**Product:** a floor-mounted palletizing robot for rolls of roofing membrane

**Who needs it**
- We install and service packing lines in membrane plants, and build the handling equipment ourselves.
- Rolls are still stacked by hand. Our fitters will also repair these robots on site.

**The job**
- Take single rolls from a conveyor and stack them on a pallet in crossed layers, each touching its neighbours.
- Roll: 1,110 mm long, 210 mm across, 30 kg, smooth wrapper.

**Targets**
- 60 robots a year
- 100 kg at the tool flange, for later tools
- Roll's middle placed anywhere from 1.1 to 1.85 m from the robot's axis, over 300° of the circle
- Stacks up to 1.5 m above the floor, starting on a pallet deck at 150 mm
- 360 rolls an hour
- Placing error within 5 mm

**Limits**
- Height 3.7 m, mass 1,200 kg
- Base within a 1.1 m circle
- 400 V three-phase, 7.3 kW of drive power

**Must fit**
- Floor: ten M16 anchors on an 860 mm circle
- Tools: ISO 9409-1-125-6-M10
- Air: 6 bar through a 10 mm tube

**Safety and surroundings**
- Dusty indoor hall, fenced cell
- A power failure must drop neither arm nor roll
- If the control loses its position, an axis must still stop at the end of its travel without damage

**Service**
- Every motor and gearbox can be changed with the robot standing on its anchors

The designer's answer:

**Which joints should carry the weight**

The roll is light, but the flange must take 100 kg at 1.85 m. That is 100 × 9.81 × 1.85 = 1.8 kN m before the arm's own weight. In a linkage arm, shoulder and elbow must both hold the load up at every stop, and extra rods must keep the flange level. A sliding boom on a lift keeps level by itself, but between 1.1 and 1.85 m its tail moves 0.75 m out behind the robot, over places where pallets may stand.

I choose a slewing column, a carriage that climbs it, and a forearm that folds horizontally under a fixed cantilever. Slew, elbow and wrist all turn about vertical axes, so only the lift works against gravity. Links of 1,060 and 1,020 mm give 2,080 mm stretched and, with the elbow at 135°, about 800 mm folded.

**The lift**

Cantilever, forearm and gripper come to about 267 kg by estimate. I add the full 100 kg to that: 367 × 9.81 = 3.6 kN. A counterweight for the arm would take my 957 kg estimate to 1,224 kg, over the limit, so the motor carries everything.

A toothed belt would be simple, but a broken belt drops the arm. I use a 40 × 40 ball screw with a 3:1 bevel gearbox keyed to its end. The motor needs 3,600 × 0.04 / (2π × 3) = 7.6 N m before losses and gives 10. The screw doesn't lock itself, so the motor has a 24 N m brake, about three times the load, acting through steel all the way. At just under 3,000 rpm the carriage does 665 mm/s.

The nut is 84 mm across its flats, and only 69 mm lie between the column's face and the carriage. So the screw runs in a channel sunk 120 mm into the column. Its free length reaches 2,170 mm. With freely tilting ends, a 35 mm core would whirl near 900 rpm, and I run it at 1,000. Each end therefore gets a pair of angular contact bearings. Clamped there and tilting at the nut, the screw whirls near 1,400. The upper pair holds the screw; the lower one floats 2 mm each way.

Two size 35 rails stand 280 mm apart, with blocks 492 mm apart in height. The carriage sees about 4 kN m, half as much again while lifting: 6,000 / 0.492 / 2 = 6.1 kN a block. The slew's peak adds up to 3,150 / 0.28 / 2 = 5.6 kN; a block is rated 60.2.

The column is 400 mm square in 6 mm sheet, with three bulkheads to keep it square under the slew's torque.

**Slew, elbow and wrist**

With 100 kg at full reach I estimate 950 kg m² about the column. Accelerating at 190°/s² takes 950 × 3.32 = 3.15 kN m. A 20:1 gearbox rated at 540 N m and an 18-tooth pinion on the slewing ring's 108 teeth bear 540 × 6 = 3.24 kN m. The 2.3 kW motor gives 14.6 × 120 × 0.8 = 1.4 kN m continuously, at 75°/s. The ring is rated at 28 kN m against about 4.8 static.

The elbow has a 121:1 cycloidal reducer whose own bearings carry the forearm: about 2.7 kN m while lifting, of 3.43. Its 1.5 kW motor gives 4.8 × 121 × 0.8 = 465 N m. The forearm is a 200 × 120 × 5 tube; 2.7 kN m over its full section's 129 cm³ is 21 MPa. The toes of the hub's welds govern: I estimate that a 100 kg pick swings their stress by 35 MPa, and FAT 90 bears 52 ten million times. A turned hub goes through both its walls, so the moment enters them as a pair of forces in their planes.

At the wrist, roll and gripper have about 6.6 kg m², and 500°/s² needs 58 N m. A 0.4 kW motor, a 24:36 belt and an 80:1 strain wave reducer give about 70. Standing the motor beside the axis leaves the axis free for an air pipe, so no air hose winds round the wrist. Elbow and wrist peaks, 1,300 and 200 N m, exceed the reducers' rated 1,225 and 118. I must confirm their short-time ratings.

**Gripping a roll among its neighbours**

Touching rolls leave no room for jaws, so I lift from above by vacuum. Beam and pads are 160 and 120 mm wide, inside the roll's 210. Two pads have saddle faces with 15 mm of foam and eight cells, each about 78 × 68 mm: 426 cm² in all. At −0.6 bar they hold 2.5 kN, over eight times the roll. With slew and elbow at full speed the sideways force is 30 × (3.89² × 1.02 + 1.31² × 1.06) = 0.52 kN; I estimate that the saddles hold 1.15.

The supply valve is open and the ejectors suck without current. Check valves hold the vacuum if the air fails, for as long as the foam seals.

**Stops that can't take full speed**

At full speed with 100 kg the slew holds about 815 J and the elbow 720 J. Their polyurethane buffers take 105 and 220 J. Deck and turntable leave the slew's buffers only 52 mm of height, and elbow buffers three times as long would push their two stop blocks into each other. So separate switches slow these two axes first, whatever the encoder says. Slowing alone isn't enough: at 25°/s the slew would still have 91 J, and at its peak the drive pushes with 3,150 / 0.35 = 9 kN, which would use up the spare 14 J in 1.6 mm. Past its switches the slew therefore gets 15°/s and 900 N m outward at most, and the elbow 50°/s and 600 N m. Even if the buffers were squeezed flat, by 24 and 60 mm, they would take 33 + 900 / 0.35 × 0.024 = 95 J and 82 + 600 / 0.32 × 0.06 = 195 J. The slew's spare 10 J cover an error of 30% in my 950 kg m². But 600 N m can't hold a folded elbow against the slew's full acceleration, so with the elbow past 100° the slew must speed up more gently. The safety of these stops depends on those switches. Lug and flags only pass them: with the slew at 160° or the elbow at 120°, no switch sees anything. So the control must remember each passing, through a power cut too. If it can't, the limits hold both ways until the axis has found its zero again.

**Making sixty a year**

Castings would need patterns for every large piece. Laser-cut S235, bent or rolled and welded, needs only jigs. I use S355 for the slew's stop and lug, the cantilever's floor, the carriage and the nut bracket. Weldments are stress relieved, and their seats are machined afterwards, so the flanges carry stock for facing. Shafts, bearing housings and posts are turned from C45. Pads, manifold and motor adapter are aluminium. Motors, reducers, rails, screw, ring, valve and ejectors are bought.

**Lines, assembly and service**

Eleven lines rise through the slewing ring. They are clamped below it and again 1.4 m higher, and that length takes the twist. A round drag chain brings seven of them to the arm. A conduit arches over the elbow, and a coiled signal lead crosses the wrist.

Assembly goes upwards: base and slew drive, ring and turntable, column with rails, screw, head and lift drive, then carriage, cantilever, elbow, forearm and gripper. The slew gearbox needs about 70 mm of drop to clear the deck and has 175 mm. The opening in the drum is 164 × 300 mm, and the gearbox with its pinion is 324 mm tall, so it must be tilted on its way out. The other motors are reached from outside.

The lift's brake comes off with its motor, so each robot needs a prop that carries the arm, which isn't in the model yet. It stands just outside the floor ring, and its head spans the cantilever, whose underside can be 0.69 to 2.53 m up. A screw foot gives 660 to 930 mm, and pinned lengths of 250, 500 and 1,000 mm add the rest. At its tallest the 60.3 × 4 tube buckles at about 90 kN, against a load of 3.6.

**Check against the brief**

- 60 a year: not shown. The processes suit it, but the hours for welding, machining and assembly must be worked out for five robots a month.
- Roll: held eight times over on paper; grip on the real wrapper to be tested.
- Crossed layers of touching rolls: met by size. The wrist turns 360° each way, though a roll needs only 90°, and beam and pads stay inside the roll's width. Whether the rolls touch hangs on the placing error below.
- Dust: to be tested. A skirt covers the slew's teeth, and ball nut and guide blocks have wipers, but screw and rails stand open; if the wipers let dust through, they need bellows.
- 100 kg: met for the lift and the bearings; elbow and wrist wait on their reducers' short-time ratings. If the load's centre hangs more than 280 mm below the flange, sideways acceleration must stay under 10 m/s². This gripper is for rolls; heavier loads need another.
- Reach and circle: met. The wrist's axis reaches 0.80 to 2.08 m over 340°, where 1.1 to 1.85 m over 300° are asked, and at 1.1 m a roll that points at the column still ends 85 mm outside the floor ring.
- Stack: met. At the upper switch the roll's underside is at 1.61 m, above a full stack of 1.5 m. At the lower switch it would be 120 mm below the floor, so the lower limit must be taught over each pallet; the gripper's posts don't yield.
- 360 an hour: to be tested. The way to the pallet takes a 0.2 m lift (0.43 s), a 90° slew (1.59 s) and 1 m of lowering (1.64 s), and the way back takes the same moves in reverse. With 1 s for the vacuum that is 8.3 s, against 10. With 100 kg at full reach this cycle loads the slew motor to 1.37 of its 1.4 kN m, too close while the inertia is an estimate. If the elbow also reaches full speed each way, it needs 1,300 × √(1.56 / 8.3) = 560 N m against 465, so heavy tools must run slower. Rolls nearer than 1.34 m take longer too: there the elbow is past its slow-down flags.
- 5 mm: to be tested. Tooth play of 0.14 mm at 216 mm radius is 1.3 mm at full reach, and the gearbox adds 0.5. A jack bolt takes up wear in the mesh. Bending and the play of elbow and wrist come on top, and must be added up before release.
- Height and base: met, 3.25 of 3.7 m and 920 of 1,100 mm.
- Mass: met by estimate, 957 of 1,200 kg as the sum of the links. That is 117 over my own budget of 840, which must be corrected; to be weighed.
- Power: met, 2.3 + 3.1 + 1.5 + 0.4 = 7.3 kW rated, exactly the limit.
- Floor and air connections: met, with ten 18 mm holes on 860 mm and a 10 mm push-in inlet for 6 bar.
- Tool connection: met for bolt circle, threads, dowel, outer rim and the 80 mm recess. Inside the barrel's mouth the flange can be only 146 mm across, and tools that centre on the standard's outer rim wouldn't fit. So it stands 13 mm out below the barrel, with a 160 mm rim 11 mm high, and its recess is 10 mm deep for longer spigots.
- Power failure: met for the arm by its brakes, missed for the roll: the compressor can stop too, and valve logic can't help then; holding time without air to be tested.
- Lost position: missed at the wrist, which has neither stop nor switch; a runaway would tear its coiled lead. Missed at the lift's lower end too: a held roll meets the floor 120 mm before the switch, and the taught limit is lost with the position. Elsewhere the lift is to be tested: from full speed it needs 0.665² / (2 × 5) = 44 mm to stop, and its switches stand 55 mm before the buffers. That leaves 11 mm, or 16 ms, for the control's delay. Slew and elbow met on paper, as long as the slow-down switches work and the control remembers their passing: with the drives' push, their buffers take 95 of 105 J and 195 of 220.
- Service: to be tested for the slew drive, which must be tilted through its opening; if it catches, the opening must grow. The other drives come off from outside, the lift's with the arm propped and the elbow's reducer once the forearm is off.

Fatigue at the base's weld toes is still open. They need a strain measurement on the first robot.

None of this is in the model that follows yet, and all of it holds up release:

1. Put an air tank with a check valve before the inlet. It must last until the roll is down, so give the lift's brake a battery-fed release that lowers the arm in short pulses. The ejectors draw 220 L a minute, so a tank that may lose 2 bar needs 110 L for each minute. How far the pressure may fall, how long the lowering takes and whether the brake bears the pulses must be worked out and tried.
2. Give the wrist buffered stops short of 180° each way, worked out for a 100 kg tool at full speed and the drive's push.
3. Give the lift slow-down switches, and the gripper sprung posts with a switch that stops the lift at touchdown. Their stroke must be worked out from the lift's stopping distance and the control's delay.

design.py (build123d, millimetres) builds the pieces and their assembly, and ends with product, the parts list, where each made piece names the folder of its shop programs. Its other words: bodies: what moves as one, the first standing still; joins: how the copies of a body hold; joints: a tree, each at 0 in the pose drawn; stops: copies that meet at the end of a range; couples: gears, screws, belts and cables; cables: drawn only; order: each copy with the way it comes from, and how far; show: about six seconds of the product at work; stands: false if it is held, hung or bolted down; mounted: what a wall, door or bench holds; yearly: how many are made in a year; spec: the ratings, loads, sizes and flows of such a product; drives: what moves each axis; tools: tool points with their payload; unit: two parts of one bought reducer or screw; tolerances: datums, sizes and fits that matter, by piece. Part 1 of 6:

FILE: design.py
"""Four-axis column palletizer (slew, lift, elbow, wrist) with a two-pad vacuum gripper for rolls."""

import math
from collections import namedtuple
from functools import cache

from build123d import *


# ---------------------------------------------------------------- kinds of sizes
Size = namedtuple("Size", "l w h")
Servo = namedtuple("Servo", "frame pilot bolts screw flange stator brake encoder shaft shaft_l rotor")
Gearbox = namedtuple("Gearbox", "body flange flange_t pilot pilot_h circle screw length axis neck reach")
Splines = namedtuple("Splines", "teeth minor major w")
Belt = namedtuple("Belt", "pitch teeth driven driver width")
Pulley = namedtuple("Pulley", "hub flange face screw")
Ring = namedtuple("Ring", "bore outside width")
Buffer = namedtuple("Buffer", "d h stud stud_l")  # studs are shortened to stud_l
Fitting = namedtuple("Fitting", "d thread flats h")
Key = namedtuple("Key", "w h in_shaft in_hub")
Sink = namedtuple("Sink", "d depth")
Groove = namedtuple("Groove", "d w")
Gland = namedtuple("Gland", "flats h bore")
Nut = namedtuple("Nut", "d flats h")
Head = namedtuple("Head", "d head h key")

# ---------------------------------------------------------------- axes and links
UPPER_REACH = 1060  # slew axis to elbow axis
FORE_REACH = 1020  # elbow axis to wrist axis
ELBOW_POSE, GRIPPER_POSE = 45, 16
WRIST_POSE = GRIPPER_POSE - ELBOW_POSE
SLEW_RANGE, ELBOW_RANGE, WRIST_RANGE = 170, 135, 360  # each way
LIFT_STROKE, OVERTRAVEL = 1730, 55  # between the limit switches; from each switch to its buffer, where the nut bracket still covers it
LIFT_TRAVEL = LIFT_STROKE + 2 * OVERTRAVEL
ARM_Z = 1710  # underside of the cantilever
ELBOW_GAP = 50  # cantilever to forearm
TOOL_DROP = 245  # top of the forearm to the tool flange
PAYLOAD_KG = 100

# ---------------------------------------------------------------- standard sizes
PITCH = {2.5: 0.45, 3: 0.5, 4: 0.7, 5: 0.8, 6: 1, 8: 1.25, 10: 1.5, 12: 1.75, 16: 2}  # ISO metric coarse
CLEAR = {3: 3.4, 4: 4.5, 5: 5.5, 6: 6.6, 8: 9, 10: 11, 12: 13.5, 16: 17.5}  # ISO 273 medium
SINK = {4: Sink(8, 4.5), 5: Sink(9.5, 5.5), 8: Sink(15, 9), 10: Sink(18, 11), 12: Sink(20, 13)}  # counterbores for ISO 4762: diameter, depth
CAP_HEAD = {2.5: (4.5, 2), 4: (7, 3), 5: (8.5, 4), 6: (10, 5), 8: (13, 6), 10: (16, 8), 12: (18, 10), 16: (24, 14)}  # ISO 4762: head, key
BUTTON_HEAD = {4: (7.6, 2.2, 2.5), 5: (9.5, 2.75, 3), 6: (10.5, 3.3, 4), 8: (14, 4.4, 5)}  # ISO 7380: head, height, key
WASHER = {5: Ring(5.3, 10, 1), 16: Ring(17, 30, 3)}  # ISO 7089
KEY = {14: Key(5, 5, 3, 2.3), 24: Key(8, 7, 4, 3.3), 25: Key(8, 7, 4, 3.3)}  # DIN 6885 by shaft: width, height, in shaft, in hub
GLAND = {12: Gland(15, 22, 6.5), 16: Gland(20, 26, 10.4), 20: Gland(24, 30, 13), 25: Gland(29, 34, 17)}  # EN 62444, pitch 1.5: spanner, height, bore
GLAND_PITCH, GLAND_THREAD = 1.5, 8
NIPPLE_FLATS, NIPPLE_H, NIPPLE_PITCH, NIPPLE_THREAD, NIPPLE_PORT = {6: 7, 8: 9}, 10, 1, 5.5, 8  # DIN 71412 A, M6 and M8 x 1; depth of a port
PORT_D, PORT_PITCH, PORT_CORE, PORT_THREAD = 13.16, 1.337, 11.8, 7  # ISO 228 G1/4
EDGE = 0.5  # lead-in of turned edges
LEAD_IN = 0.8  # lead-in of milled bores
SLIP = 0.04  # what a pilot is smaller than its bore
PLAY = 0.2  # between laser-cut or rolled pieces
FLANGE_STOCK = 3  # on a welded flange, faced off after welding
TOOLING_D = 8.5  # holes by which large plates are screwed to the machine's table
COVER_T = 2

# ---------------------------------------------------------------- servo motors
# frame, pilot, bolt circle, screw, flange thickness, stator, brake and encoder lengths, shaft diameter and length, rotor diameter
SLEW_SERVO = Servo(130, 110, 145, 8, 12, 165, 55, 40, 24, 55, 65)
LIFT_SERVO = Servo(130, 110, 145, 8, 12, 165, 55, 40, 24, 55, 65)
ELBOW_SERVO = Servo(155, 130, 165, 10, 14, 176, 36, 52, 24, 50, 78)
WRIST_SERVO = Servo(60, 50, 70, 5, 8, 70, 32, 66, 14, 30, 36)
SERVO_PILOT_H = 3
SERVO_PLUG, SMALL_PLUG = 60, (20, 24)  # how far a plug stands out of a large motor; a small motor's plug

# ---------------------------------------------------------------- right-angle gearboxes
# body, square flange and its thickness, pilot and its height, bolt circle, screw, length; the motor's axis below the flange, neck, reach of the motor's seat
SLEW_GEARBOX = Gearbox(140, 145, 15, 130, 15, 165, 10, 255, 190, 96, 140)  # IEC 60072 FF165
LIFT_GEARBOX = Gearbox(110, 130, 12, 90, 3, 145, 8, 120, 66, 84, 125)
SLEW_GEARBOX_RATIO, LIFT_GEARBOX_RATIO = 20, 3
MOTOR_SEAT_T, MOTOR_SEAT_THREAD, CLAMP_HUB = 30, 20, Ring(24, 50, 60)

# ---------------------------------------------------------------- base
FLOOR_D, FLOOR_BORE, FLOOR_T = 920, 670, 15
ANCHORS, ANCHOR_CIRCLE, ANCHOR_HOLE = 10, 860, 18  # for M16 expansion anchors
DRUM_D, DRUM_T, DRUM_H = 690, 5, 415  # so high that the slew gearbox drops out of the deck on site
RIBS, RIB_T, RIB_FOOT, RIB_TOE, RIB_TOP = 9, 8, 65, 40, 15
RIB_H = 375  # the ribs end under the skirt, clear of the deck's seam
DECK_GUSSET = Size(185, 400, RIB_T)  # inside the drum: they reach under the slewing ring, and hand its moment to the ribs
DECK_GUSSET_TOE, DECK_GUSSET_HOLLOW, DECK_GUSSET_SNIPE = 15, 25, 15
DECK_D, DECK_T, DECK_TOOLING = 730, 20, 300
DECK_Z = FLOOR_T + DRUM_H
DECK_TONGUE = (402, 100)  # reach and width; it carries the slew stop
CABLE_WAY_D = 240  # through the deck
RING_ACCESS_D = 22  # two holes in the deck: the outer ring's screws are slewed over them to be checked
BRIDGE = Size(250, 130, 6)  # carries a cable clamp, under the deck and in the column
REGISTER = 2  # depth of the seats that centre the slewing ring and the elbow's output
SERVICE_TURN, SERVICE_ANGLE, SERVICE_H, SERVICE_Z = 320, 28, 300, 190  # slew motor and gearbox come out here; heights on the drum
SERVICE_COVER_ANGLE, SERVICE_COVER_H, SERVICE_SCREW_ANGLE, SERVICE_SCREW_PITCH = 36, 340, 16, 135
BOX_ANGLE, BOX_Z, BOX_R = 80, 170, 320  # socket box: between two ribs
BOX_W, BOX_H, BOX_L, BOX_WALL, BOX_CORNER, BOX_PLATE_T = 160, 200, 90, 5, 10, 6
SOCKET_CUTOUT, SOCKET_SCREWS, SOCKET_FLANGE = (35, 86), (32, 103), Size(43, 113, 4)  # size 16B bulkhead housing
SOCKET_AT = [(-36, 25), (36, 25)]
INLET_AT, EARTH_AT, EARTH_NUT = (-36, -65), (36, -65), Nut(6, 10, 5.2)
EARTH_WASHER = Ring(6.8, 11.8, 1.6)  # DIN 127 B, pressed flat
LUG, LUG_HOLE, LUG_TUBE, LUG_TURN = Size(23, 10, 1.7), 6.4, Ring(3.8, 5.5, 8), -135  # 6 mm2 ring terminal
STOP_R, STOP, STOP_BUFFER_Z = 350, Size(100, 25, 48), 27  # slew stop
SLEW_LUG, SLEW_LUG_BEVEL = Size(100, 28, 45), 8  # a wedge, which lies flat on the buffer that it has squeezed
SLEW_BUFFER, SLEW_BUFFER_PITCH, SLEW_BUFFER_BASE = Size(90, 40, 30), 50, 6
SLEW_SWITCH_R, SLEW_SWITCH_ANGLE = 320, SLEW_RANGE + 2  # two limit switches in the deck see the lug's edges at the ends of the range
SLEW_SLOW_ZONE = 20  # two slow-down switches see them so many degrees sooner, which leaves room to brake
SLEW_DATUM_AT, SLEW_DATUM_D = (0, 320), 10  # a pin drops through turntable and deck when the slew is at zero

# ---------------------------------------------------------------- slew drive
MODULE, RING_TEETH, PINION_TEETH, BACKLASH, ROOT_RADIUS = 4, 108, 18, 0.07, 2  # each wheel's teeth are thinned by BACKLASH: 0.035 modules in all
PINION_X = MODULE * (RING_TEETH + PINION_TEETH) / 2
RING_BORE, RING_RACE, RING_RIM, RING_H, RING_OFFSET, RING_FACE, RING_BALL = 250, 340, 412, 56, 6, 36, 20
INNER_SEAT, OUTER_SEAT = RING_RACE + 0.4, RING_RIM + 0.4
RING_SCREWS, INNER_CIRCLE, OUTER_CIRCLE = 16, 285, 384
RING_Z = DECK_Z + DECK_T - REGISTER
RING_NIPPLE_ANGLES, RING_NIPPLE_R = (90, 270), RING_BORE / 2 + 0.5  # on spot faces in its bore
GEARBOX_SEAT, GEARBOX_SEAT_CORNER = Size(157, 157, 1), 32  # milled under the welded deck, parallel to the seat of the slewing ring
MESH_SLOT = 1  # the gearbox slides by so much toward the ring, to set the backlash and take up wear
JACK_BOLT, JACK_NUT, JACK_HEAD = 60, Nut(10, 16, 8.4), (16, 6.4)  # ISO 4017 and ISO 4032 M10: it pushes the gearbox, and backs it against the teeth's thrust
SPLINES, SPLINE_TIP_PLAY, SPLINE_CORNER = Splines(8, 36, 40, 7), 0.3, 0.3  # ISO 14, 8 x 36 x 40, fixed fit, centred on the minor diameter
GEARBOX_SHOULDER, GEARBOX_TIP = 18, 60
PINION_H, PINION_WASHER_D, PINION_WASHER_T = 44, 50, 7
SUNK_HEAD = Head(10, 22.4, 6.2, 6)  # ISO 10642 M10: thread, head, its height, key
PINION_SCREW_L = 30

# ---------------------------------------------------------------- turntable and column
TABLE_D, TABLE_T, TABLE_TOOLING = 820, 20, 385
TABLE_BORE = 310  # it leaves the inner ring's screws open, which are reached through the column's foot
FOOT_SEAT_D, FOOT_SEAT = 724, 1  # milled for the foot flange
TABLE_Z = RING_Z + RING_H - REGISTER
TABLE_TOP = TABLE_Z + TABLE_T
SKIRT_D, SKIRT_H, SKIRT_ANGLE = TABLE_D + 2 * COVER_T, 145, 179.6  # two halves, drawn onto the rim by their screws
SKIRT_SCREWS, SKIRT_SCREW_STEP = 4, 56  # in each half
FOOT_Z = TABLE_TOP - FOOT_SEAT
FOOT_SIDE, FOOT_T, FOOT_CORNER = 530, 15, 40
TONGUE_X, FOOT_TONGUE_W, HEAD_TONGUE_W = -315, 100, 270  # the tongues of foot flange and head plate carry the lift buffers
FOOT_SCREW_AT = [(x, y) for x in (-150, 0, 150) for y in (-232, 232)] + [(x, y) for x in (-232, 232) for y in (-75, 75)]
FOOT_DOWEL_AT = [(-75, -232), (75, 232)]
FOOT_TOOLING_AT = [(-140, -140), (-140, 140), (160, -165), (160, 165)]
WINDOW_X, WINDOW_L, WINDOW_W = 40, 200, 280  # cable way in foot flange, bulkheads and head flange
COLUMN_Z = FOOT_Z + FOOT_T
COLUMN_SIDE, COLUMN_T, COLUMN_BEND = 400, 6, 10  # wall
CHANNEL_W, CHANNEL_DEPTH, CHANNEL_T, CHANNEL_BEND = 170, 120, 4, 8  # sunk in the front, for the ball screw
BULKHEAD_Z, BULKHEAD_T = (640, 1280, 1920), 6
BULKHEAD_PLAY = 0.5  # to each bent leg of sides and channel
BULKHEAD_WINDOW = (55, 170)  # middle and length of its cable way, which leaves a web behind the channel for the slew's torque
HAND_HOLE, HAND_COVER, HAND_SCREWS, HAND_Z = (100, 240), (156, 290), (128, 260), (230, 1480)  # in the back
CLAMP_X, CLAMP_WAYS = 50, (24, 22, 4, 3)  # the upper cable clamp, on the second bulkhead; pitch and number of a clamp's ways
BACK_GLAND_Z, BACK_GLAND_Y = 2400, 35
OUTLET_X, OUTLET_Z = 50, 1420  # where the arm's cables leave the far side

# ---------------------------------------------------------------- lift
RAIL_Y, RAIL_L, RAIL_W, RAIL_H, RAIL_WAIST, RAIL_PITCH, RAIL_HOLES = 140, 2550, 34, 29, 25, 80, 32  # size 35; 40 longer than the blocks run, for each buffer's squeeze
RAIL_SINK = Sink(14, 12)
STRIP_L, STRIP_W, STRIP_T, STRIP_SHOULDER = 1256, 50, 15, 3  # two lengths under each rail
BLOCK_L, BLOCK_STEEL_L, BLOCK_W, BLOCK_H, BLOCK_GAP, BLOCK_SCREWS, BLOCK_THREAD = 138, 106, 70, 55, 7.5, (72, 50), 12
BLOCK_CAP_W, BLOCK_PORT = BLOCK_W - 2, (61, 42)  # the grease port in the side of an end cap: along the rail, height
CARRIAGE_Z, CARRIAGE_H, CARRIAGE_W, CARRIAGE_T = 1925, 630, 370, 25  # CARRIAGE_Z: its middle
CARRIAGE_WINDOW, CARRIAGE_WINDOW_Z = (150, 190), 175
CARRIAGE_TOOLING_AT = [(z, y) for z in (-100, 100) for y in (-110, 110)]
BLOCK_SEAT, BLOCK_SEAT_L, BRACKET_SEAT = 1, 140, 3  # milled into the carriage's back
NUT_NIPPLE_Z, GREASE_FITTING = -292, Fitting(4, 6, 10, 16)  # the ball nut is greased through a tube, from below the cantilever
BLOCK_Z = (CARRIAGE_H - BLOCK_L) / 2
RAIL_X = -COLUMN_SIDE / 2 - STRIP_T
CARRIAGE_X = RAIL_X - BLOCK_H + BLOCK_SEAT  # its back
LIFT_BUFFER = Buffer(50, 50, 10, 12)
LIFT_DOWN = CARRIAGE_Z - CARRIAGE_H / 2 - COLUMN_Z - LIFT_BUFFER.h
LIFT_UP = LIFT_TRAVEL - LIFT_DOWN
RAIL_Z = CARRIAGE_Z - LIFT_DOWN + LIFT_TRAVEL / 2  # middle of the rails
BUFFER_X = CARRIAGE_X - CARRIAGE_T / 2
SCREW_X, SCREW_D, SCREW_LEAD, JOURNAL_D, SCREW_END_D = -160, 40, 40, 30, 25
NUT_D, NUT_L, NUT_FLANGE, NUT_FLANGE_T, NUT_FLATS, NUT_CIRCLE, NUT_ANGLES = 73, 88, 114, 17, 84, 93, (60, 120, 240, 300)
NUT_SEAT = NUT_D + 1  # the nut finds its own place, and is tightened at the end of the stroke
BRACKET_W, BRACKET_H, BRACKET_TAIL, BRACKET_SCREWS, BRACKET_THREAD, BRACKET_END_THREAD = 120, 60, 50, (80, 30), 22, 26
BRACKET_NOSE = SCREW_X - CARRIAGE_X + BRACKET_SEAT
SWITCH_D, SWITCH_PITCH, SWITCH_L, SWITCH_GAP = 12, 1, 50, 3  # inductive
LIFT_SWITCH_Z = (CARRIAGE_Z - LIFT_DOWN - BRACKET_H / 2 + OVERTRAVEL, CARRIAGE_Z + LIFT_UP + BRACKET_H / 2 - OVERTRAVEL)
THRUST_BEARING = Ring(JOURNAL_D, 62, 16)  # 7206
HOUSING_D, HOUSING_L, HOUSING_FLANGE, HOUSING_FLANGE_T, HOUSING_CIRCLE, HOUSING_THROAT = 90, 25, 130, 15, 110, 53
HOUSING_SEAT = Sink(HOUSING_FLANGE + 2, 2)  # milled in the foot flange of the welded column, square to the rails' seats
HOUSING_SEAT_Z = COLUMN_Z - HOUSING_SEAT.depth
CAP_T, CAP_SPIGOT, CAP_CIRCLE, CAP_THREAD = 7, 3, 76, 12
CAP_GAP = 1  # the upper cap stands off its housing, so that it nips the outer rings of the narrowest pair
LOCK_NUT, LOCK_PITCH, LOCK_SLOT = Ring(JOURNAL_D, 45, 7), 1.5, (5, 2)  # DIN 981 KM 6; width and depth of its slots
TAB_WASHER, TAB_RIM, TABS, TAB_W, TAB_DEPTH = Ring(JOURNAL_D, 49, 1.25), 38, 13, 4.8, 2.5  # DIN 5406 MB 6
JOURNAL_SHORT, JOURNAL_RELIEF, TAB_SLOT = 1, Groove(27.7, 2.5), (5, 3)  # the thread begins inside the pair, behind an undercut
BEARING_SEAT = HOUSING_FLANGE_T + CAP_GAP - CAP_SPIGOT - 2 * THRUST_BEARING.width
BEARING_FLOAT = 2  # each way: the screw hangs in the upper pair; the lower one follows heat and the column's length

# ---------------------------------------------------------------- column head
HEAD_Z = CARRIAGE_Z + CARRIAGE_H / 2 + LIFT_UP + LIFT_BUFFER.h  # underside of the head plate
HEAD_SIDE, HEAD_T, HEAD_FLANGE_T, HEAD_CORNER, HEAD_NOTCH = 420, 15, 15, 20, 150
COLUMN_H = HEAD_Z - HEAD_FLANGE_T - COLUMN_Z
HEAD_TOP = HEAD_Z + HEAD_T
HEAD_SCREW_AT = [(x, y) for x in (-165, 0, 165) for y in (-165, 165)]
HEAD_DOWEL_AT = [(-80, -165), (80, 165)]
HEAD_TOOLING_AT = [(-80, -110), (-80, 110), (100, -110), (100, 110)]
SCREW_TOP, SCREW_KEY = HEAD_TOP + 55, 40  # the screw's end stands in the gearbox's hollow shaft

# ---------------------------------------------------------------- cantilever, from the elbow axis on its underside
ROOT_T, ROOT_PLATE, ROOT_H, ROOT_DROP = 23, 25, 415, 15  # faced from plate after welding
ROOT_WINDOW = (170, 270)
ROOT_SCREW_Y, ROOT_SCREW_Z = 162, (-155, -65, 65, 155)  # from the carriage's middle
ROOT_TOOLING_Y = 108
ARM_L = UPPER_REACH + CARRIAGE_X - CARRIAGE_T - ROOT_T
ARM_W, ARM_T, ARM_ROOT_H, ARM_TIP_H = 260, 6, 365, 135  # width and wall
ARM_INSIDE = ARM_W - 2 * ARM_T
ARM_FLOOR_T = 12  # it takes the blow on the elbow's stops
ARM_SLOPE = math.atan2(ARM_ROOT_H - ARM_TIP_H, ARM_L)
TIP_L, SEAT_T, TIP_T = 135, 25, 15
SEAT_FACE = 1  # seat and tip plate stand out by so much, and are faced back after welding
TIP_BORE, SEAT_LEAD_IN = 192, (2, 30)  # adapter and O-ring pass clear of the tip plate; depth and angle of the seat's lead-in
ARM_RIB_X, ARM_RIB_HOLE = 430, (150, 170)
ARM_HOLE_AT, ARM_HOLE, ARM_COVER, ARM_COVER_SCREWS = (595, 135), (110, 75), (150, 115), (130, 95)
ROOF_FITTING_X, ROOF_GLAND_X, ROOF_GLAND_Y = 260, 250, 60
ELBOW_BUFFER, ELBOW_BUFFER_Z = Buffer(60, 60, 12, 18), 82
ELBOW_STOP = Size(25, 60, 100)  # so deep that the buffer meets the forearm's flat wall
STOP_GUSSET, GUSSET_TOE = Size(95, 70, 15), 10
ELBOW_STOP_R, ELBOW_STOP_ANGLE = 320, 180 - ELBOW_RANGE - 1.5  # the forearm meets a buffer 1.5 degrees past its range
ZERO_SWITCH_X = 155
ELBOW_SLOW_ZONE = 35  # so many degrees before each end of the range a flag passes the zero switch, which leaves room to brake

# ---------------------------------------------------------------- drag chain on the far side
TOW_Z = -70  # its moving end, from the carriage's middle
TOW_W, TOW_LEG, TOW_SHELF, TOW_T, TOW_BEND, TOW_HOLE_Y = 88, 125, 95, 4, 4, 55  # the brackets at both ends
TOW_SCREW, TOW_SCREWS, TOW_THREAD = 6, [(CARRIAGE_T / 2 - TOW_W / 2, z) for z in (35, 105)], 12
CHAIN_END = Fitting(54, 50, 62, 60)  # round chain, thread, spanner, height of its end piece
TOW_HOLE = CHAIN_END.thread + 0.5
CHAIN_ANCHOR_Z = CARRIAGE_Z + TOW_Z - LIFT_DOWN + LIFT_TRAVEL / 2  # its fixed end, at half the stroke
CHAIN_NUT, CHAIN_SPARE = Nut(50, 60, 8), 50
ENTRY_T, ENTRY_R, ENTRY_HOLE = 12, 24, 15  # cable entry plates and clamps

# ---------------------------------------------------------------- elbow drive
ELBOW_RATIO = 121
CYCLO_FLANGE, CYCLO_FLANGE_T, CYCLO_PILOT, CYCLO_PILOT_H, CYCLO_CIRCLE, CYCLO_SCREWS = 221, 16, 186, 12, 204, 16
CYCLO_OUTPUT, CYCLO_OUTPUT_Z, CYCLO_TOP, CYCLO_OUTPUT_CIRCLE, CYCLO_OUTPUT_SCREWS = 160, -32, 48, 120, 8
CYCLO_INPUT, CYCLO_SUN = 40, 22
SEAT_BORE, HUB_SEAT = CYCLO_PILOT + SLIP, CYCLO_OUTPUT + SLIP  # milled, so with twice the usual play
ADAPTER_FLANGE, ADAPTER_FLANGE_T, ADAPTER_CIRCLE, ADAPTER_ROOM, ADAPTER_THREAD = 236, 15, 214, 172, 20
ADAPTER_TOP = ARM_TIP_H + ADAPTER_FLANGE_T
WEB_Z, WEB_T, WEB_BORE = 80, 4, 50
ELBOW_SEAL = Ring(CYCLO_INPUT, 62, 7)  # DIN 3760 A
O_RING, O_GROOVE = Groove(181, 3), Groove(181.2, 4)  # squeezed by 20%
CASE_RING_Z, ADAPTER_RING_Z = 6, 19  # one ring below the grease, one above
GREASE_PORT, GREASE_PORT_DEPTH = 8, ADAPTER_TOP - WEB_Z + 4  # nipple and breather; the old grease runs out by a plug in the output
BREATHER = Fitting(12, GREASE_PORT, 11, 14)
ELBOW_KEY = 32

# ---------------------------------------------------------------- forearm, from the elbow axis on its top
FORE_W, FORE_H, FORE_T, FORE_CORNER, FORE_TAIL, FORE_CAP_T = 200, 120, 5, 10, 125, 5  # rectangular tube
HUB_D, HUB_T, HUB_BORE = 168, 20, 60  # a boss through both walls of the tube, welded to each
FORE_HOLE, FORE_COVER, FORE_COVER_CIRCLE = 144, 180, 156  # hand holes below elbow and wrist motor
FORE_FITTING_X = -270  # clear of the cantilever when a buffer is squeezed right up
FORE_RIB_T, FORE_RIB_H, FORE_RIB_WINDOW = 8, 92, (110, 50)  # where the buffers meet the tube; clear of its corners and seam
FORE_RIB_SLOT = (FORE_RIB_T + 2 * PLAY, FORE_RIB_H + 3, 2)  # in the far wall; the rib goes in until it meets the near one
FORE_TOOLING_X = (-400, -600)
FLAG_L, FLAG_H, FLAG_T, FLAG_TOP = 95, 65, 10, 33
SLOW_FLAG_L, SLOW_FLAG_X = 60, ZERO_SWITCH_X * math.cos(math.radians(ELBOW_RANGE - ELBOW_SLOW_ZONE))  # one on each side wall

# ---------------------------------------------------------------- wrist, from its axis on the forearm's top
TOWER_D, TOWER_T, TOWER_H = 216, 6, 185  # wall
TOWER_BORE = TOWER_D - 2 * TOWER_T
TOWER_DISC = TOWER_BORE - 2 * PLAY  # floor, shelf and rim; the rolled shell is drawn round them before its seam is welded
TOWER_WINDOW_ANGLE, TOWER_WINDOW_H, TOWER_WINDOW_Z = 100, 94, -55
FORE_END = math.sqrt((TOWER_D / 2) ** 2 - (FORE_W / 2 - FORE_T) ** 2)  # where the tube's side walls meet the tower
TOWER_FLOOR_T, SHELF_Z, SHELF_T, SHELF_WAY = 10, 10, 8, (46, 46, 44)
SHELF_SLOT_L, SHELF_SLOT_W = 65, 36  # the belt goes over the shaft's end through here
RIM_BORE, RIM_T, LID_T, LID_CIRCLE = 160, 8, 4, 182  # rim
EAR_X, EAR_W = 160, 70  # the lid's ear carries the second conduit
TOWER_GLAND_AT = [(15, 37), (15, 115), (-35, 150)]  # angle, height: valve, gripper, air; a key reaches the steady bearing through the first
REST, REST_CLIP, REST_Z, REST_LEAN = Buffer(25, 40, 6, 6), Ring(42.5, 50, 16), 150, 20  # its clip holds the second conduit against the pull of the lead
REST_X = -TOWER_D / 2 - REST.h - 27
BARREL_D, BARREL_L, BARREL_SPIGOT, BARREL_MOUTH, BARREL_THREAD = 160, 112, 140, 149, 12  # spigot and bore
BARREL_PILOT_L, BARREL_RELIEF = 6, 116  # seat and pilot are milled after welding
WRIST_BELT = Belt(5, 128, 36, 24, 15)  # HTD 5M: pitch, teeth, teeth of the driven and the motor pulley, width
WRIST_PULLEY, WRIST_KEY, QUILL_KEY = Pulley(8, 1.5, 17, 5), 16, 22  # hub length, flange thickness, face, set screw
WRIST_RATIO = 80  # hollow strain wave unit, size 32
WAVE_FLANGE, WAVE_FLANGE_T, WAVE_CIRCLE, WAVE_SCREWS, WAVE_BODY, WAVE_BACK, WAVE_FRONT = 147, 11, 132, 12, 115, 32.5, 24
WAVE_OUTPUT, WAVE_OUTPUT_Z, WAVE_OUTPUT_CIRCLE = 97, 28, 68
WAVE_INPUT, WAVE_INPUT_Z, WAVE_INPUT_CIRCLE, WAVE_SHAFT, WAVE_BORE = 54, 43, 45, 44, 36
SPIGOT_H = 3  # registers on both ends of the wrist reducer
TOOL_D, TOOL_T = 146, 25  # inside the barrel's mouth
TOOL_RIM, TOOL_RIM_H = 160, 11  # the standard's outer rim, 2 below the barrel
WRIST_DATUM_ANGLE, WRIST_DATUM_Z, WRIST_DATUM_D, WRIST_DATUM_DEPTH = 90, 20, 6, 14  # a pin goes through the barrel into the tool flange at zero
TOOL_CIRCLE, TOOL_SCREWS, TOOL_RECESS, TOOL_RECESS_H, TOOL_DOWEL = 125, 6, 80, 10, 10  # ISO 9409-1-125-6-M10 bolt circle
WAVE_Z = -TOOL_DROP + TOOL_T + WAVE_OUTPUT_Z  # the reducer's seat
QUILL_FLANGE, QUILL_FLANGE_T, QUILL_D, QUILL_SEAT = 64, 8, 30, 25  # hollow input shaft
QUILL_WAY, QUILL_LOWER_WAY = 14, Sink(16, 105)  # its bore is drilled from both ends
WRIST_BELT_Z = -18
STEADY_Z = SHELF_Z + SHELF_T  # a self-aligning flange unit, locked on the shaft wherever the shelf has come to lie
STEADY_FLANGE, STEADY_BOSS, STEADY_PITCH, STEADY_HOLE, STEADY_SCREW = Size(90, 55, 8), (50, 16), 71, 10, 8  # size 004
STEADY_RING, STEADY_TOP, STEADY_SET_Z, STEADY_SET = Ring(20, 28, 21), 23, 19, 5  # its inner ring
AIR_TUBE, AIR_PIPE_WALL, AIR_PIPE_PLAY = 10, 1, 1  # the gripper's air goes down the wrist's axis, in a pipe that turns with the tool flange
SWIVEL, SWIVEL_SPINDLE, SWIVEL_STEM = Fitting(21, PORT_D, 22, 26), (17, 20), (12, 20)  # rotary joint; diameters and lengths of its spindle
STANDOFF, STANDOFF_STUD, STANDOFF_THREAD, STANDOFF_PITCH = Nut(6, 10, 80), 10, 12, 96
SWIVEL_BRIDGE, SWIVEL_BRIDGE_TURN = Size(116, 25, 15), -45
MOUNT_SIZE, MOUNT_SCREWS, MOUNT_SLOT, MOUNT_OPENING = Size(130, 110, 8), (96, 84), 8, (72, 58)  # the wrist motor's plate
FORE_GLAND_AT, FORE_GLAND_SIZES = [(132, -76), (200, 70), (332, 0)], (16, 16, 20)  # air, encoder, motor
VALVE_POST_X, VALVE_POST, VALVE_AT = 114, Size(54, 120, 8), (-42, 88)  # VALVE_AT: y and z of the valve body's middle
VALVE_BODY, VALVE_SCREWS, VALVE_PORT_PITCH, VALVE_COIL = Size(35, 55, 22), [(12, -22), (12, 22)], 20, 43
TERMINALS, TERMINAL_AT, POLES, POLE_PITCH, POLE_H = Size(95, 16.5, 13), (0, -54), 12, 8, 6.4
TERMINAL_SCREW, TERMINAL_THREAD = 2.5, 5
ELBOW_CONDUIT, WRIST_CONDUIT = Fitting(34.5, 32, 38, 85), Fitting(42.5, 40, 50, 30)  # conduit, thread, spanner, height of its fitting
ELBOW_FITTING = (16.5, 27)  # push-in elbow: height and reach of the tube's axis
PUSH_IN = {8: (16, 13.8, 18.5, 2.5, 18.5, 6), 10: (17, 16.8, 21, 3, 21, 7.5)}  # straight fittings by tube: spanner, body, height, collar, depth of the tube, bore
UNION_H, SILENCER_H, PLUG_H = 24, 18, 5  # bulkhead union, silencer, screw plug
EAR_NUT, SWITCH_NUT = Nut(40, 48, 7), Nut(12, 17, 4)  # thread, spanner, height

# ---------------------------------------------------------------- gripper, from the tool flange's face
TOP_PLATE, TOP_PLATE_STOCK = Size(300, 148, 20), 2  # faced after welding
GRIPPER_L, BEAM_W, BEAM_H, BEAM_T, BEAM_CORNER, BEAM_CAP_T = 1000, 160, 80, 4, 8, 5  # rectangular tube
BEAM_L = GRIPPER_L - 2 * BEAM_CAP_T
BEAM_TOP = -TOP_PLATE.h
BEAM_ACCESS, BEAM_WAY = 20, 24  # holes for the driver and for fittings
PAD_X, POST_PITCH = 265, 160
POST_PLATE = Size(215, 80, 16)
POST_D, POST_L, POST_STUD, POST_STUD_L, POST_RELIEF, POST_THREAD = 32, 210, 12, 15, Groove(9.5, 3), 20
POST_SEAT_D = POST_D + PLAY
POST_FLATS, POST_FLAT_H, POST_FLAT_Z = 27, 14, 16  # for the spanner
PAD_SIZE, PAD_CORNER, PAD_SEAT = Size(370, 120, 18), 5, 2
PAD_CHAMBER, PAD_CHAMBER_CORNER, PAD_THREAD = Size(340, 50, 8), 10, 8
PAD_SCREW_GRID = (110, 96, 4, 2)
FACE_T, FACE_H, CELL_PORT_D = 4, 20, 8  # the face is a saddle: its thickness at the crown and at the rims
FOAM_T, FOAM_ANGLE = 15, 60
CORD_D, CORD_GROOVE, CORD_DEPTH, CORD_PATH = 3, 4, 2.3, (354, 62, 14)  # seal round the chamber, squeezed by 23%
SEAL_WASHER = Ring(8.2, 14, 1)  # under the post screws, in the vacuum chamber
FOAM_CELL_L, FOAM_CELL_ANGLE, FOAM_CELLS, FOAM_CELL_PITCH = 78, 38, 4, 88
PAD_Z = BEAM_TOP - BEAM_H - POST_PLATE.h - POST_L + PAD_SEAT - PAD_SIZE.h  # underside of the pad bodies
AIR_WAY, AIR_RING, AIR_RING_SEAT = 8, Groove(14, 2.5), Sink(19, 1.8)  # through the centring ring, with an O-ring in each face, squeezed by 24%
LEAD_AT, LEAD_D, COIL_D = (-425, -50), 5.5, 20  # the coiled lead to the gripper
LEAD_SOCKET, LEAD_PLUG, LEAD_THREAD = Fitting(12, 16, 19, 4), (20, 55), 9  # IEC 61076-2-101 M12, A-coded
HOSE_CLIP_X, HOSE_CLIP_Y, HOSE_CLIP, HOSE_CLIP_H = 70, 28, Ring(18.4, 26, 16), 17  # two clips keep tube and leads between the tool screws
TUBE_EXIT = (175, 58)
MANIFOLD_X, MANIFOLD, MANIFOLD_BORE_X, MANIFOLD_SCREWS = 185, Size(40, 90, 26), 6, (-12, 32)
EJECTOR_X, EJECTOR_Y, EJECTOR, EJECTOR_SCREW_X, EJECTOR_PORT_X = 250, 25, Size(215, 30, 28), (35, 150), 70
LEAD_GLAND_AT = (228, 56)
ROLL_D, ROLL_L, ROLL_CORE, ROLL_SINK, ROLL_X = 210, 1110, 76, 4.5, -20  # ROLL_SINK squeezes the foam by 30%
ROLL_SEAM = (3, 1)  # width and depth of the wrapper's seam round its middle
SADDLE_R = ROLL_D / 2 + FOAM_T - ROLL_SINK
SADDLE_Z = -FACE_T - SADDLE_R  # the saddle's axis, from the underside of the pad bodies


# ================================================================ shared features
LOW = (Align.CENTER, Align.CENTER, Align.MIN)
HIGH = (Align.CENTER, Align.CENTER, Align.MAX)
UP, DOWN = (0, 0, 1), (0, 0, -1)


def polar(r, degrees):
    return r * math.cos(math.radians(degrees)), r * math.sin(math.radians(degrees))


def circle(d, count, start=0):
    """Places on a bolt circle."""
    return [polar(d / 2, start + 360 * k / count) for k in range(count)]


def grid(dx, dy, nx=2, ny=2, about=(0, 0)):
    return [(about[0] + dx * (i - (nx - 1) / 2), about[1] + dy * (j - (ny - 1) / 2)) for i in range(nx) for j in range(ny)]


def facing(point, way):
    """A place whose z axis points that way."""
    return Plane(point, z_dir=way).location


def frame(origin, x_dir, z_dir):
    return Plane(origin, x_dir=x_dir, z_dir=z_dir).location


def within(parent, places):
    return [parent * place for place in places]


def turn(degrees):
    return Rot(0, 0, degrees)


def on(points, z, way=UP):
    return [facing((x, y, z), way) for x, y in points]


def radial(r, degrees, z):
    return facing((*polar(r, degrees), z), (*polar(1, degrees), 0))


def drilled(places, d, depth=None):
    with Locations(*places):
        Hole(d / 2, depth)


def tapped(places, d, depth):
    """Blind threads, with the core drilled three pitches deeper."""
    drilled(places, d, depth)
    drilled(places, core(d), depth + 3 * PITCH[d])


def core(d, pitch=None):
    return math.ceil((d - (pitch or PITCH[d])) * 10 - 1e-6) / 10


def counterbored(places, d):
    with Locations(*places):
        CounterBoreHole(CLEAR[d] / 2, SINK[d].d / 2, SINK[d].depth)


def bored(place, d, depth):
    """A fitting bore with a lead-in at its mouth."""
    with Locations(place):
        Cylinder(d / 2, depth, align=HIGH, mode=Mode.SUBTRACT)
        Cone(d / 2, d / 2 + LEAD_IN, LEAD_IN, align=HIGH, mode=Mode.SUBTRACT)


def contour(steps, inside=False):
    """The line (r, z) of turned steps (d, from, to), with every outer corner broken."""
    way, line = -1 if inside else 1, []
    for k, (d, z0, z1) in enumerate(steps):
        free = [not 0 <= j < len(steps) or way * (d - steps[j][0]) > 2 * EDGE for j in (k - 1, k + 1)]
        line += [(d / 2 - way * EDGE, z0), (d / 2, z0 + EDGE)] if free[0] else [(d / 2, z0)]
        line += [(d / 2, z1 - EDGE), (d / 2 - way * EDGE, z1)] if free[1] else [(d / 2, z1)]
    return line


def half_section(outside, bore=()):
    inner = contour(bore, True) if bore else [(0, outside[0][1])]
    closing = [(0, outside[-1][2])] if not bore else [(0, bore[-1][2]), (0, outside[-1][2])] if bore[-1][2] < outside[-1][2] else []
    if bore and closing:
        inner = inner[:-2] + [(bore[-1][0] / 2, bore[-1][2])]
    with BuildSketch(Plane.XZ) as section:
        Polygon(*contour(outside), *(inner + closing)[::-1], align=None)
    return section.sketch


def disc(d, bore=0):
    with BuildSketch() as blank:
        Circle(d / 2)
        if bore:
            Circle(bore / 2, mode=Mode.SUBTRACT)
    return blank.sketch


def cover_blank(size, screws, d=5):
    with BuildSketch() as blank:
        RectangleRounded(*size, 10)
        with Locations(*grid(*screws)):
            Circle(CLEAR[d] / 2, mode=Mode.SUBTRACT)
    return blank.sketch


def box_section(w, h, wall, corner, plane=Plane.XY):
    with BuildSketch(plane) as section:
        RectangleRounded(w, h, corner)
        RectangleRounded(w - 2 * wall, h - 2 * wall, corner - wall, mode=Mode.SUBTRACT)
    return section.sketch


def channel_section(w, h, t, bend):
    """A bent U, w wide along y, its back on x = 0 and its legs h long toward +x."""
    with BuildSketch() as section:
        Polygon((h, -w / 2), (h, t - w / 2), (t, t - w / 2), (t, w / 2 - t), (h, w / 2 - t), (h, w / 2), (0, w / 2), (0, -w / 2), align=None)
        fillet(section.vertices().group_by(Axis.X)[1], bend)
        fillet(section.vertices().group_by(Axis.X)[0], bend + t)
    return section.sketch


def sector(r0, r1, z, h, angle, middle=0):
    """Part of a shell about z; its ends are square to the sheet."""
    with BuildPart() as shell:
        with BuildSketch(Plane.XZ.rotated((0, 0, middle - angle / 2))):
            with Locations(((r0 + r1) / 2, z)):
                Rectangle(r1 - r0, h)
        revolve(axis=Axis.Z, revolution_arc=angle)
    return shell.part


def keyway(shaft, z, length):
    """A closed DIN 6885 keyway on the +x side of a shaft along z."""
    width, _, depth, _ = KEY[shaft]
    with BuildSketch(Plane.YZ.offset(shaft / 2 - depth)) as slot:
        with Locations((0, z)):
            SlotOverall(length, width, rotation=90)
    extrude(slot.sketch, depth + 1, mode=Mode.SUBTRACT)


def hub_keyway(shaft, z, length):
    with Locations((0, 0, z)):
        Box(shaft / 2 + KEY[shaft].in_hub, KEY[shaft].w, length, align=(Align.MIN, Align.CENTER, Align.MIN), mode=Mode.SUBTRACT)


def hexagon(flats, z=0):
    with BuildSketch(Plane.XY.offset(z)) as outline:
        RegularPolygon(flats / 2, 6, major_radius=False)
    return outline.sketch


def gear_outline(teeth, first_tooth=0):
    """Involute teeth, 20 degrees, 2.25 modules deep."""
    pitch_r = MODULE * teeth / 2
    base, root, tip = pitch_r * math.cos(math.radians(20)), pitch_r - 1.25 * MODULE, pitch_r + MODULE

    def involute(r):
        angle = math.acos(min(base / r, 1))
        return math.tan(angle) - angle

    def half(r):
        return math.degrees((math.pi * MODULE - 2 * BACKLASH) / (4 * pitch_r) + involute(pitch_r) - involute(r))

    low, step = max(base, root), 360 / teeth
    flank = [low + (tip - low) * (k / 4) ** 1.5 for k in range(5)]
    with BuildSketch() as wheel:
        with BuildLine():
            for a in (first_tooth + step * k for k in range(teeth)):
                for side in (-1, 1):
                    Spline(*[polar(r, a + side * half(r)) for r in flank])
                    if root < base:
                        Line(polar(root, a + side * half(base)), polar(base, a + side * half(base)))
                ThreePointArc(polar(tip, a - half(tip)), polar(tip, a), polar(tip, a + half(tip)))
                ThreePointArc(polar(root, a + half(low)), polar(root, a + step / 2), polar(root, a + step - half(low)))
        make_face()
        if root < base:
            fillet([corner for corner in wheel.vertices() if math.hypot(corner.X, corner.Y) < root + 0.01], ROOT_RADIUS)
    return wheel.sketch


# ================================================================ base
RIB_ANGLES = [180 / RIBS + 360 * k / RIBS for k in range(RIBS)]
DECK_GUSSET_ANGLES = RIB_ANGLES[1:-1]  # behind every rib but the two beside the slew gearbox
BOX_OPENING_ANGLE, BOX_OPENING_H = 2 * math.degrees(math.asin((BOX_W / 2 + PLAY) / (DRUM_D / 2 - DRUM_T))), BOX_H + 2 * PLAY
SERVICE_SCREW_AT = [(side * SERVICE_SCREW_ANGLE, k * SERVICE_SCREW_PITCH) for side in (-1, 1) for k in (-1, 0, 1)]  # angle, height
INNER_SCREW_AT = circle(INNER_CIRCLE, RING_SCREWS, 180 / RING_SCREWS)
OUTER_SCREW_AT = circle(OUTER_CIRCLE, RING_SCREWS, 180 / RING_SCREWS)
GEARBOX_SCREW_AT = [(PINION_X + x, y) for x, y in circle(SLEW_GEARBOX.circle, 4, 45)]
RING_ACCESS_AT = [OUTER_SCREW_AT[RING_SCREWS // 4 - 1], OUTER_SCREW_AT[-RING_SCREWS // 4]]  # between the gussets
JACK_PLACE, JACK_THREAD = radial(DECK_D / 2, 0, DECK_T / 2), DECK_D / 2 - PINION_X - SLEW_GEARBOX.pilot / 2
DECK_TOOLING_AT = circle(2 * DECK_TOOLING, 4, 45)
SLEW_SWITCH_ANGLES = [side * (SLEW_SWITCH_ANGLE - sooner) for sooner in (0, SLEW_SLOW_ZONE) for side in (-1, 1)]
SLEW_SWITCH_AT = [polar(SLEW_SWITCH_R, a) for a in SLEW_SWITCH_ANGLES]
SOCKET_SCREW_AT = [p for middle in SOCKET_AT for p in grid(*SOCKET_SCREWS, about=middle)]


def floor_ring_blank():
    with BuildSketch() as blank:
        add(disc(FLOOR_D, FLOOR_BORE))
        with PolarLocations(ANCHOR_CIRCLE / 2, ANCHORS):
            Circle(ANCHOR_HOLE / 2, mode=Mode.SUBTRACT)
    return blank.sketch


def make_floor_ring():
    with BuildPart() as ring:
        extrude(floor_ring_blank(), FLOOR_T)
    return ring.part


def make_base_drum():
    r = DRUM_D / 2
    with BuildPart() as drum:
        extrude(disc(DRUM_D, DRUM_D - 2 * DRUM_T), DRUM_H)
        add(sector(r - 2 * DRUM_T, r + DRUM_T, SERVICE_Z, SERVICE_H, SERVICE_ANGLE, SERVICE_TURN), mode=Mode.SUBTRACT)
        add(sector(r - 2 * DRUM_T, r + DRUM_T, BOX_Z, BOX_OPENING_H, BOX_OPENING_ANGLE, BOX_ANGLE), mode=Mode.SUBTRACT)
        drilled([radial(r, SERVICE_TURN + a, SERVICE_Z + z) for a, z in SERVICE_SCREW_AT], 5, 2 * DRUM_T)
    return drum.part


def base_rib_blank():
    with BuildSketch() as blank:
        Polygon((0, 0), (RIB_FOOT, 0), (RIB_FOOT, RIB_TOE), (RIB_TOP, RIB_H), (0, RIB_H), align=None)
    return blank.sketch


def make_base_rib():
    with BuildPart() as rib:
        extrude(base_rib_blank(), RIB_T)
    return rib.part


def deck_gusset_blank():
    """From the corner of drum and deck: x toward the slew axis, y down."""
    reach, depth, _ = DECK_GUSSET
    with BuildSketch() as blank:
        with BuildLine():
            outline = Polyline((reach, DECK_GUSSET_TOE), (reach, 0), (0, 0), (0, depth), (DECK_GUSSET_TOE, depth))
            SagittaArc(outline @ 0, outline @ 1, DECK_GUSSET_HOLLOW)  # soft toes, and room to draw the slew motor back
        make_face()
        chamfer(blank.vertices().sort_by_distance((0, 0, 0))[0], DECK_GUSSET_SNIPE)  # clear of the deck's seam
    return blank.sketch


def make_deck_gusset():
    with BuildPart() as gusset:
        extrude(deck_gusset_blank(), DECK_GUSSET.h)
    return gusset.part


def base_deck_blank(stock=0):
    with BuildSketch() as blank:
        Circle(DECK_D / 2)
        RectangleRounded(*DECK_TONGUE, 10, align=(Align.MAX, Align.CENTER))
        Circle(CABLE_WAY_D / 2, mode=Mode.SUBTRACT)
        with Locations((PINION_X, 0)):
            SlotCenterToCenter(MESH_SLOT, SLEW_GEARBOX.pilot + SLIP - 2 * stock, mode=Mode.SUBTRACT)
        with Locations(*RING_ACCESS_AT):
            Circle(RING_ACCESS_D / 2, mode=Mode.SUBTRACT)
    return blank.sketch


def make_base_deck():
    with BuildPart() as deck:
        extrude(base_deck_blank(), DECK_T)
        drilled(on([(0, 0)], DECK_T), INNER_SEAT, REGISTER)  # seat of the slewing ring
        with BuildSketch():  # seat of the gearbox
            with Locations((PINION_X, 0)):
                RectangleRounded(GEARBOX_SEAT.l, GEARBOX_SEAT.w, GEARBOX_SEAT_CORNER)
        extrude(amount=GEARBOX_SEAT.h, mode=Mode.SUBTRACT)
        drilled(on(INNER_SCREW_AT + GEARBOX_SCREW_AT, DECK_T), 10)
        drilled(on(DECK_TOOLING_AT, DECK_T), TOOLING_D)
        drilled(on(SLEW_SWITCH_AT, DECK_T), SWITCH_D)
        drilled(on([SLEW_DATUM_AT], DECK_T), SLEW_DATUM_D)
        drilled([JACK_PLACE], JACK_NUT.d, JACK_THREAD + 1)
    return deck.part


def cable_bridge_blank():
    with BuildSketch() as blank:
        RectangleRounded(BRIDGE.l, BRIDGE.w, 8)
        RectangleRounded(*ARM_HOLE, 12, mode=Mode.SUBTRACT)
    return blank.sketch


def make_cable_bridge():
    with BuildPart() as bridge:
        extrude(cable_bridge_blank(), BRIDGE.h)
        drilled(on(grid(*ARM_COVER_SCREWS), BRIDGE.h), 5)
    return bridge.part


STOP_SCREW_AT = grid(SLEW_BUFFER_PITCH, 0, 2, 1)
STOP_FACES = [frame((0, side * STOP.w / 2, STOP_BUFFER_Z), (1, 0, 0), (0, side, 0)) for side in (-1, 1)]


def make_slew_stop():
    with BuildPart() as block:
        Box(*STOP, align=LOW)
        drilled(within(STOP_FACES[0], on(STOP_SCREW_AT, 0)), 6)
    return block.part


def make_slew_lug():
    length, width, height = SLEW_LUG
    taper = length / 2 * math.tan(math.radians(SLEW_LUG_BEVEL))
    with BuildPart() as lug:
        with BuildSketch():
            Polygon((-length / 2, taper - width / 2), (length / 2, -width / 2 - taper), (length / 2, width / 2 + taper),
                (-length / 2, width / 2 - taper), align=None)
        extrude(amount=height)
    return lug.part


def make_socket_box():
    with BuildPart() as box:
        extrude(box_section(BOX_W, BOX_H, BOX_WALL, BOX_CORNER), BOX_L)
    return box.part


def socket_plate_blank():
    with BuildSketch() as blank:
        RectangleRounded(BOX_W, BOX_H, BOX_CORNER)
        with Locations(*SOCKET_AT):
            RectangleRounded(*SOCKET_CUTOUT, 3, mode=Mode.SUBTRACT)
    return blank.sketch

def make_socket_plate():
    with BuildPart() as plate:
        extrude(socket_plate_blank(), BOX_PLATE_T)
        drilled(on(SOCKET_SCREW_AT, BOX_PLATE_T), 4)
        drilled(on([INLET_AT], BOX_PLATE_T), 20)
        drilled(on([EARTH_AT], BOX_PLATE_T), 6)
    return plate.part


def make_service_cover():
    r = DRUM_D / 2
    with BuildPart() as cover:
        add(sector(r, r + COVER_T, 0, SERVICE_COVER_H, SERVICE_COVER_ANGLE))
        drilled([radial(r, a, z) for a, z in SERVICE_SCREW_AT], CLEAR[5], 2 * COVER_T)
    return cover.part


PINION_OUTSIDE = [(MODULE * (PINION_TEETH + 2), 0, PINION_H)]


def spline_slots():
    with BuildSketch() as slots:
        with PolarLocations(0, SPLINES.teeth):
            RectangleRounded(SPLINES.major / 2, SPLINES.w, SPLINE_CORNER, align=(Align.MIN, Align.CENTER))
    return slots.sketch


def make_slew_pinion():
    with BuildPart() as pinion:
        extrude(gear_outline(PINION_TEETH), PINION_H)
        revolve(half_section([(PINION_OUTSIDE[0][0] + 0.02, 0, PINION_H)], [(SPLINES.minor, 0, PINION_H)]), Axis.Z, mode=Mode.INTERSECT)
        extrude(spline_slots(), PINION_H, mode=Mode.SUBTRACT)
    return pinion.part


PINION_WASHER_OUTSIDE = [(PINION_WASHER_D, 0, PINION_WASHER_T)]


def make_pinion_washer():
    with BuildPart() as washer:
        revolve(half_section(PINION_WASHER_OUTSIDE), Axis.Z)
        with Locations((0, 0, PINION_WASHER_T)):
            CounterSinkHole(CLEAR[SUNK_HEAD.d] / 2, SUNK_HEAD.head / 2, None, 90)
    return washer.part


# ================================================================ turntable and column
SKIRT_HOLE_ANGLES = [SKIRT_SCREW_STEP * (k - (SKIRT_SCREWS - 1) / 2) for k in range(SKIRT_SCREWS)]  # from the middle of a half
SKIRT_HALVES = (90, 270)
SKIRT_ANGLES = [middle + a for middle in SKIRT_HALVES for a in SKIRT_HOLE_ANGLES]
SKIRT_THREAD = 12
TABLE_TOOLING_AT = circle(2 * TABLE_TOOLING, 4, 45)
HOUSING_SCREW_AT = [(SCREW_X + x, y) for x, y in circle(HOUSING_CIRCLE, 4, 45)]
SIDE_DEPTH = (COLUMN_SIDE - CHANNEL_W) / 2
CHANNEL_X = CHANNEL_DEPTH - COLUMN_SIDE / 2  # the channel's back, inside the column
HAND_SCREW_AT = [p for z in HAND_Z for p in grid(*HAND_SCREWS, about=(0, z))]
BACK_GLAND_AT, BACK_GLAND_SIZES = [(-BACK_GLAND_Y, BACK_GLAND_Z), (BACK_GLAND_Y, BACK_GLAND_Z)], (20, 25)  # the lift's encoder and motor
OUTLET_SCREW_AT = grid(*ARM_COVER_SCREWS, about=(OUTLET_X, OUTLET_Z))
RAIL_SCREW_X = [x for x, _ in grid(RAIL_PITCH, 0, RAIL_HOLES, 1)]
STRIP_SCREW_X = [x for x, _ in grid(RAIL_PITCH, 0, RAIL_HOLES // 2, 1)]
ANCHOR_SCREW_AT = [(OUTLET_X + x, CHAIN_ANCHOR_Z - COLUMN_Z + z) for x, z in TOW_SCREWS]  # the drag chain's fixed end


def make_turntable():
    with BuildPart() as table:
        extrude(disc(TABLE_D, TABLE_BORE), TABLE_T)
        extrude(disc(OUTER_SEAT), REGISTER, mode=Mode.SUBTRACT)  # seat of the slewing ring
        drilled(on([(0, 0)], TABLE_T), FOOT_SEAT_D, FOOT_SEAT)
        drilled(on(OUTER_SCREW_AT, TABLE_T), 10)
        drilled(on(FOOT_SCREW_AT, TABLE_T), 16)
        drilled(on(FOOT_DOWEL_AT, TABLE_T), 12)
        drilled(on([SLEW_DATUM_AT], TABLE_T), SLEW_DATUM_D)
        drilled(on(TABLE_TOOLING_AT, TABLE_T), TOOLING_D)
        tapped([radial(TABLE_D / 2, a, TABLE_T / 2) for a in SKIRT_ANGLES], 6, SKIRT_THREAD)
    return table.part


def make_skirt():
    with BuildPart() as skirt:
        add(sector(TABLE_D / 2, SKIRT_D / 2, SKIRT_H / 2, SKIRT_H, SKIRT_ANGLE))
        drilled([radial(SKIRT_D / 2, a, SKIRT_H - TABLE_T / 2) for a in SKIRT_HOLE_ANGLES], CLEAR[6], 2 * COVER_T)
    return skirt.part


def tongued_plate(side, corner, tongue):
    with BuildSketch() as blank:
        RectangleRounded(side, side, corner)
        with Locations((TONGUE_X / 2, 0)):
            RectangleRounded(-TONGUE_X, tongue, 20)
    return blank.sketch


def cable_window(middle=WINDOW_X, length=WINDOW_L):
    with BuildSketch() as window:
        with Locations((middle, 0)):
            RectangleRounded(length, WINDOW_W, 30)
    return window.sketch


def foot_flange_blank(stock=0):
    with BuildSketch() as blank:
        add(tongued_plate(FOOT_SIDE, FOOT_CORNER, FOOT_TONGUE_W))
        add(cable_window(), mode=Mode.SUBTRACT)
        with Locations((SCREW_X, 0)):
            Circle(HOUSING_D / 2 - stock, mode=Mode.SUBTRACT)
    return blank.sketch


def make_foot_flange():
    with BuildPart() as flange:
        extrude(foot_flange_blank(), FOOT_T)
        drilled(on([(SCREW_X, 0)], FOOT_T), *HOUSING_SEAT)
        bored(Pos(SCREW_X, 0, FOOT_T - HOUSING_SEAT.depth), HOUSING_D, FOOT_T)
        drilled(on(FOOT_SCREW_AT, FOOT_T), CLEAR[16])
        drilled(on(FOOT_DOWEL_AT, FOOT_T), 12)
        drilled(on(FOOT_TOOLING_AT, FOOT_T), TOOLING_D)
        drilled(on(HOUSING_SCREW_AT + [(BUFFER_X, 0)], FOOT_T), 10)
    return flange.part


def make_near_side():
    with BuildPart() as side:
        extrude(channel_section(COLUMN_SIDE, SIDE_DEPTH, COLUMN_T, COLUMN_BEND), COLUMN_H, UP)
    return side.part


def outlet_window():
    with BuildSketch() as window:
        with Locations((OUTLET_X, OUTLET_Z)):
            RectangleRounded(*ARM_HOLE, 12)
    return window.sketch


def make_far_side():
    with BuildPart() as side:
        add(make_near_side())
        with BuildSketch(Plane.YZ):  # cable outlet
            add(outlet_window())
        extrude(amount=COLUMN_T, mode=Mode.SUBTRACT)
        drilled([facing((0, y, z), (-1, 0, 0)) for y, z in OUTLET_SCREW_AT], 5, COLUMN_T)
        drilled([facing((0, y, z), (-1, 0, 0)) for y, z in ANCHOR_SCREW_AT], TOW_SCREW, COLUMN_T)
    return side.part


def column_back_blank():
    with BuildSketch() as blank:
        Rectangle(CHANNEL_W, COLUMN_H, align=(Align.CENTER, Align.MIN))
        with Locations(*[(0, z) for z in HAND_Z]):
            RectangleRounded(*HAND_HOLE, 25, mode=Mode.SUBTRACT)
    return blank.sketch


def make_column_back():
    with BuildPart() as back:
        extrude(column_back_blank(), COLUMN_T)
        drilled(on(HAND_SCREW_AT, COLUMN_T), 5)
        for point, thread_d in zip(BACK_GLAND_AT, BACK_GLAND_SIZES):
            drilled(on([point], COLUMN_T), thread_d)
    return back.part


def make_screw_channel():
    with BuildPart() as channel:
        extrude(channel_section(CHANNEL_W, CHANNEL_DEPTH, CHANNEL_T, CHANNEL_BEND), COLUMN_H, UP)
        drilled([facing((0, 0, z - COLUMN_Z), (-1, 0, 0)) for z in LIFT_SWITCH_Z], SWITCH_D, CHANNEL_T)
    return channel.part


def bulkhead_blank():
    inside = COLUMN_SIDE - 2 * COLUMN_T
    with BuildSketch() as blank:
        Rectangle(inside - 2 * BULKHEAD_PLAY, inside)
        chamfer(blank.vertices(), 20)  # clear of the bends
        with Locations((-COLUMN_SIDE / 2, 0)):  # the seam runs on round the channel's bends
            RectangleRounded(2 * CHANNEL_DEPTH, CHANNEL_W + 2 * BULKHEAD_PLAY, CHANNEL_BEND + CHANNEL_T, mode=Mode.SUBTRACT)
        add(cable_window(*BULKHEAD_WINDOW), mode=Mode.SUBTRACT)
    return blank.sketch


def make_bulkhead():
    with BuildPart() as bulkhead:
        extrude(bulkhead_blank(), BULKHEAD_T)
    return bulkhead.part
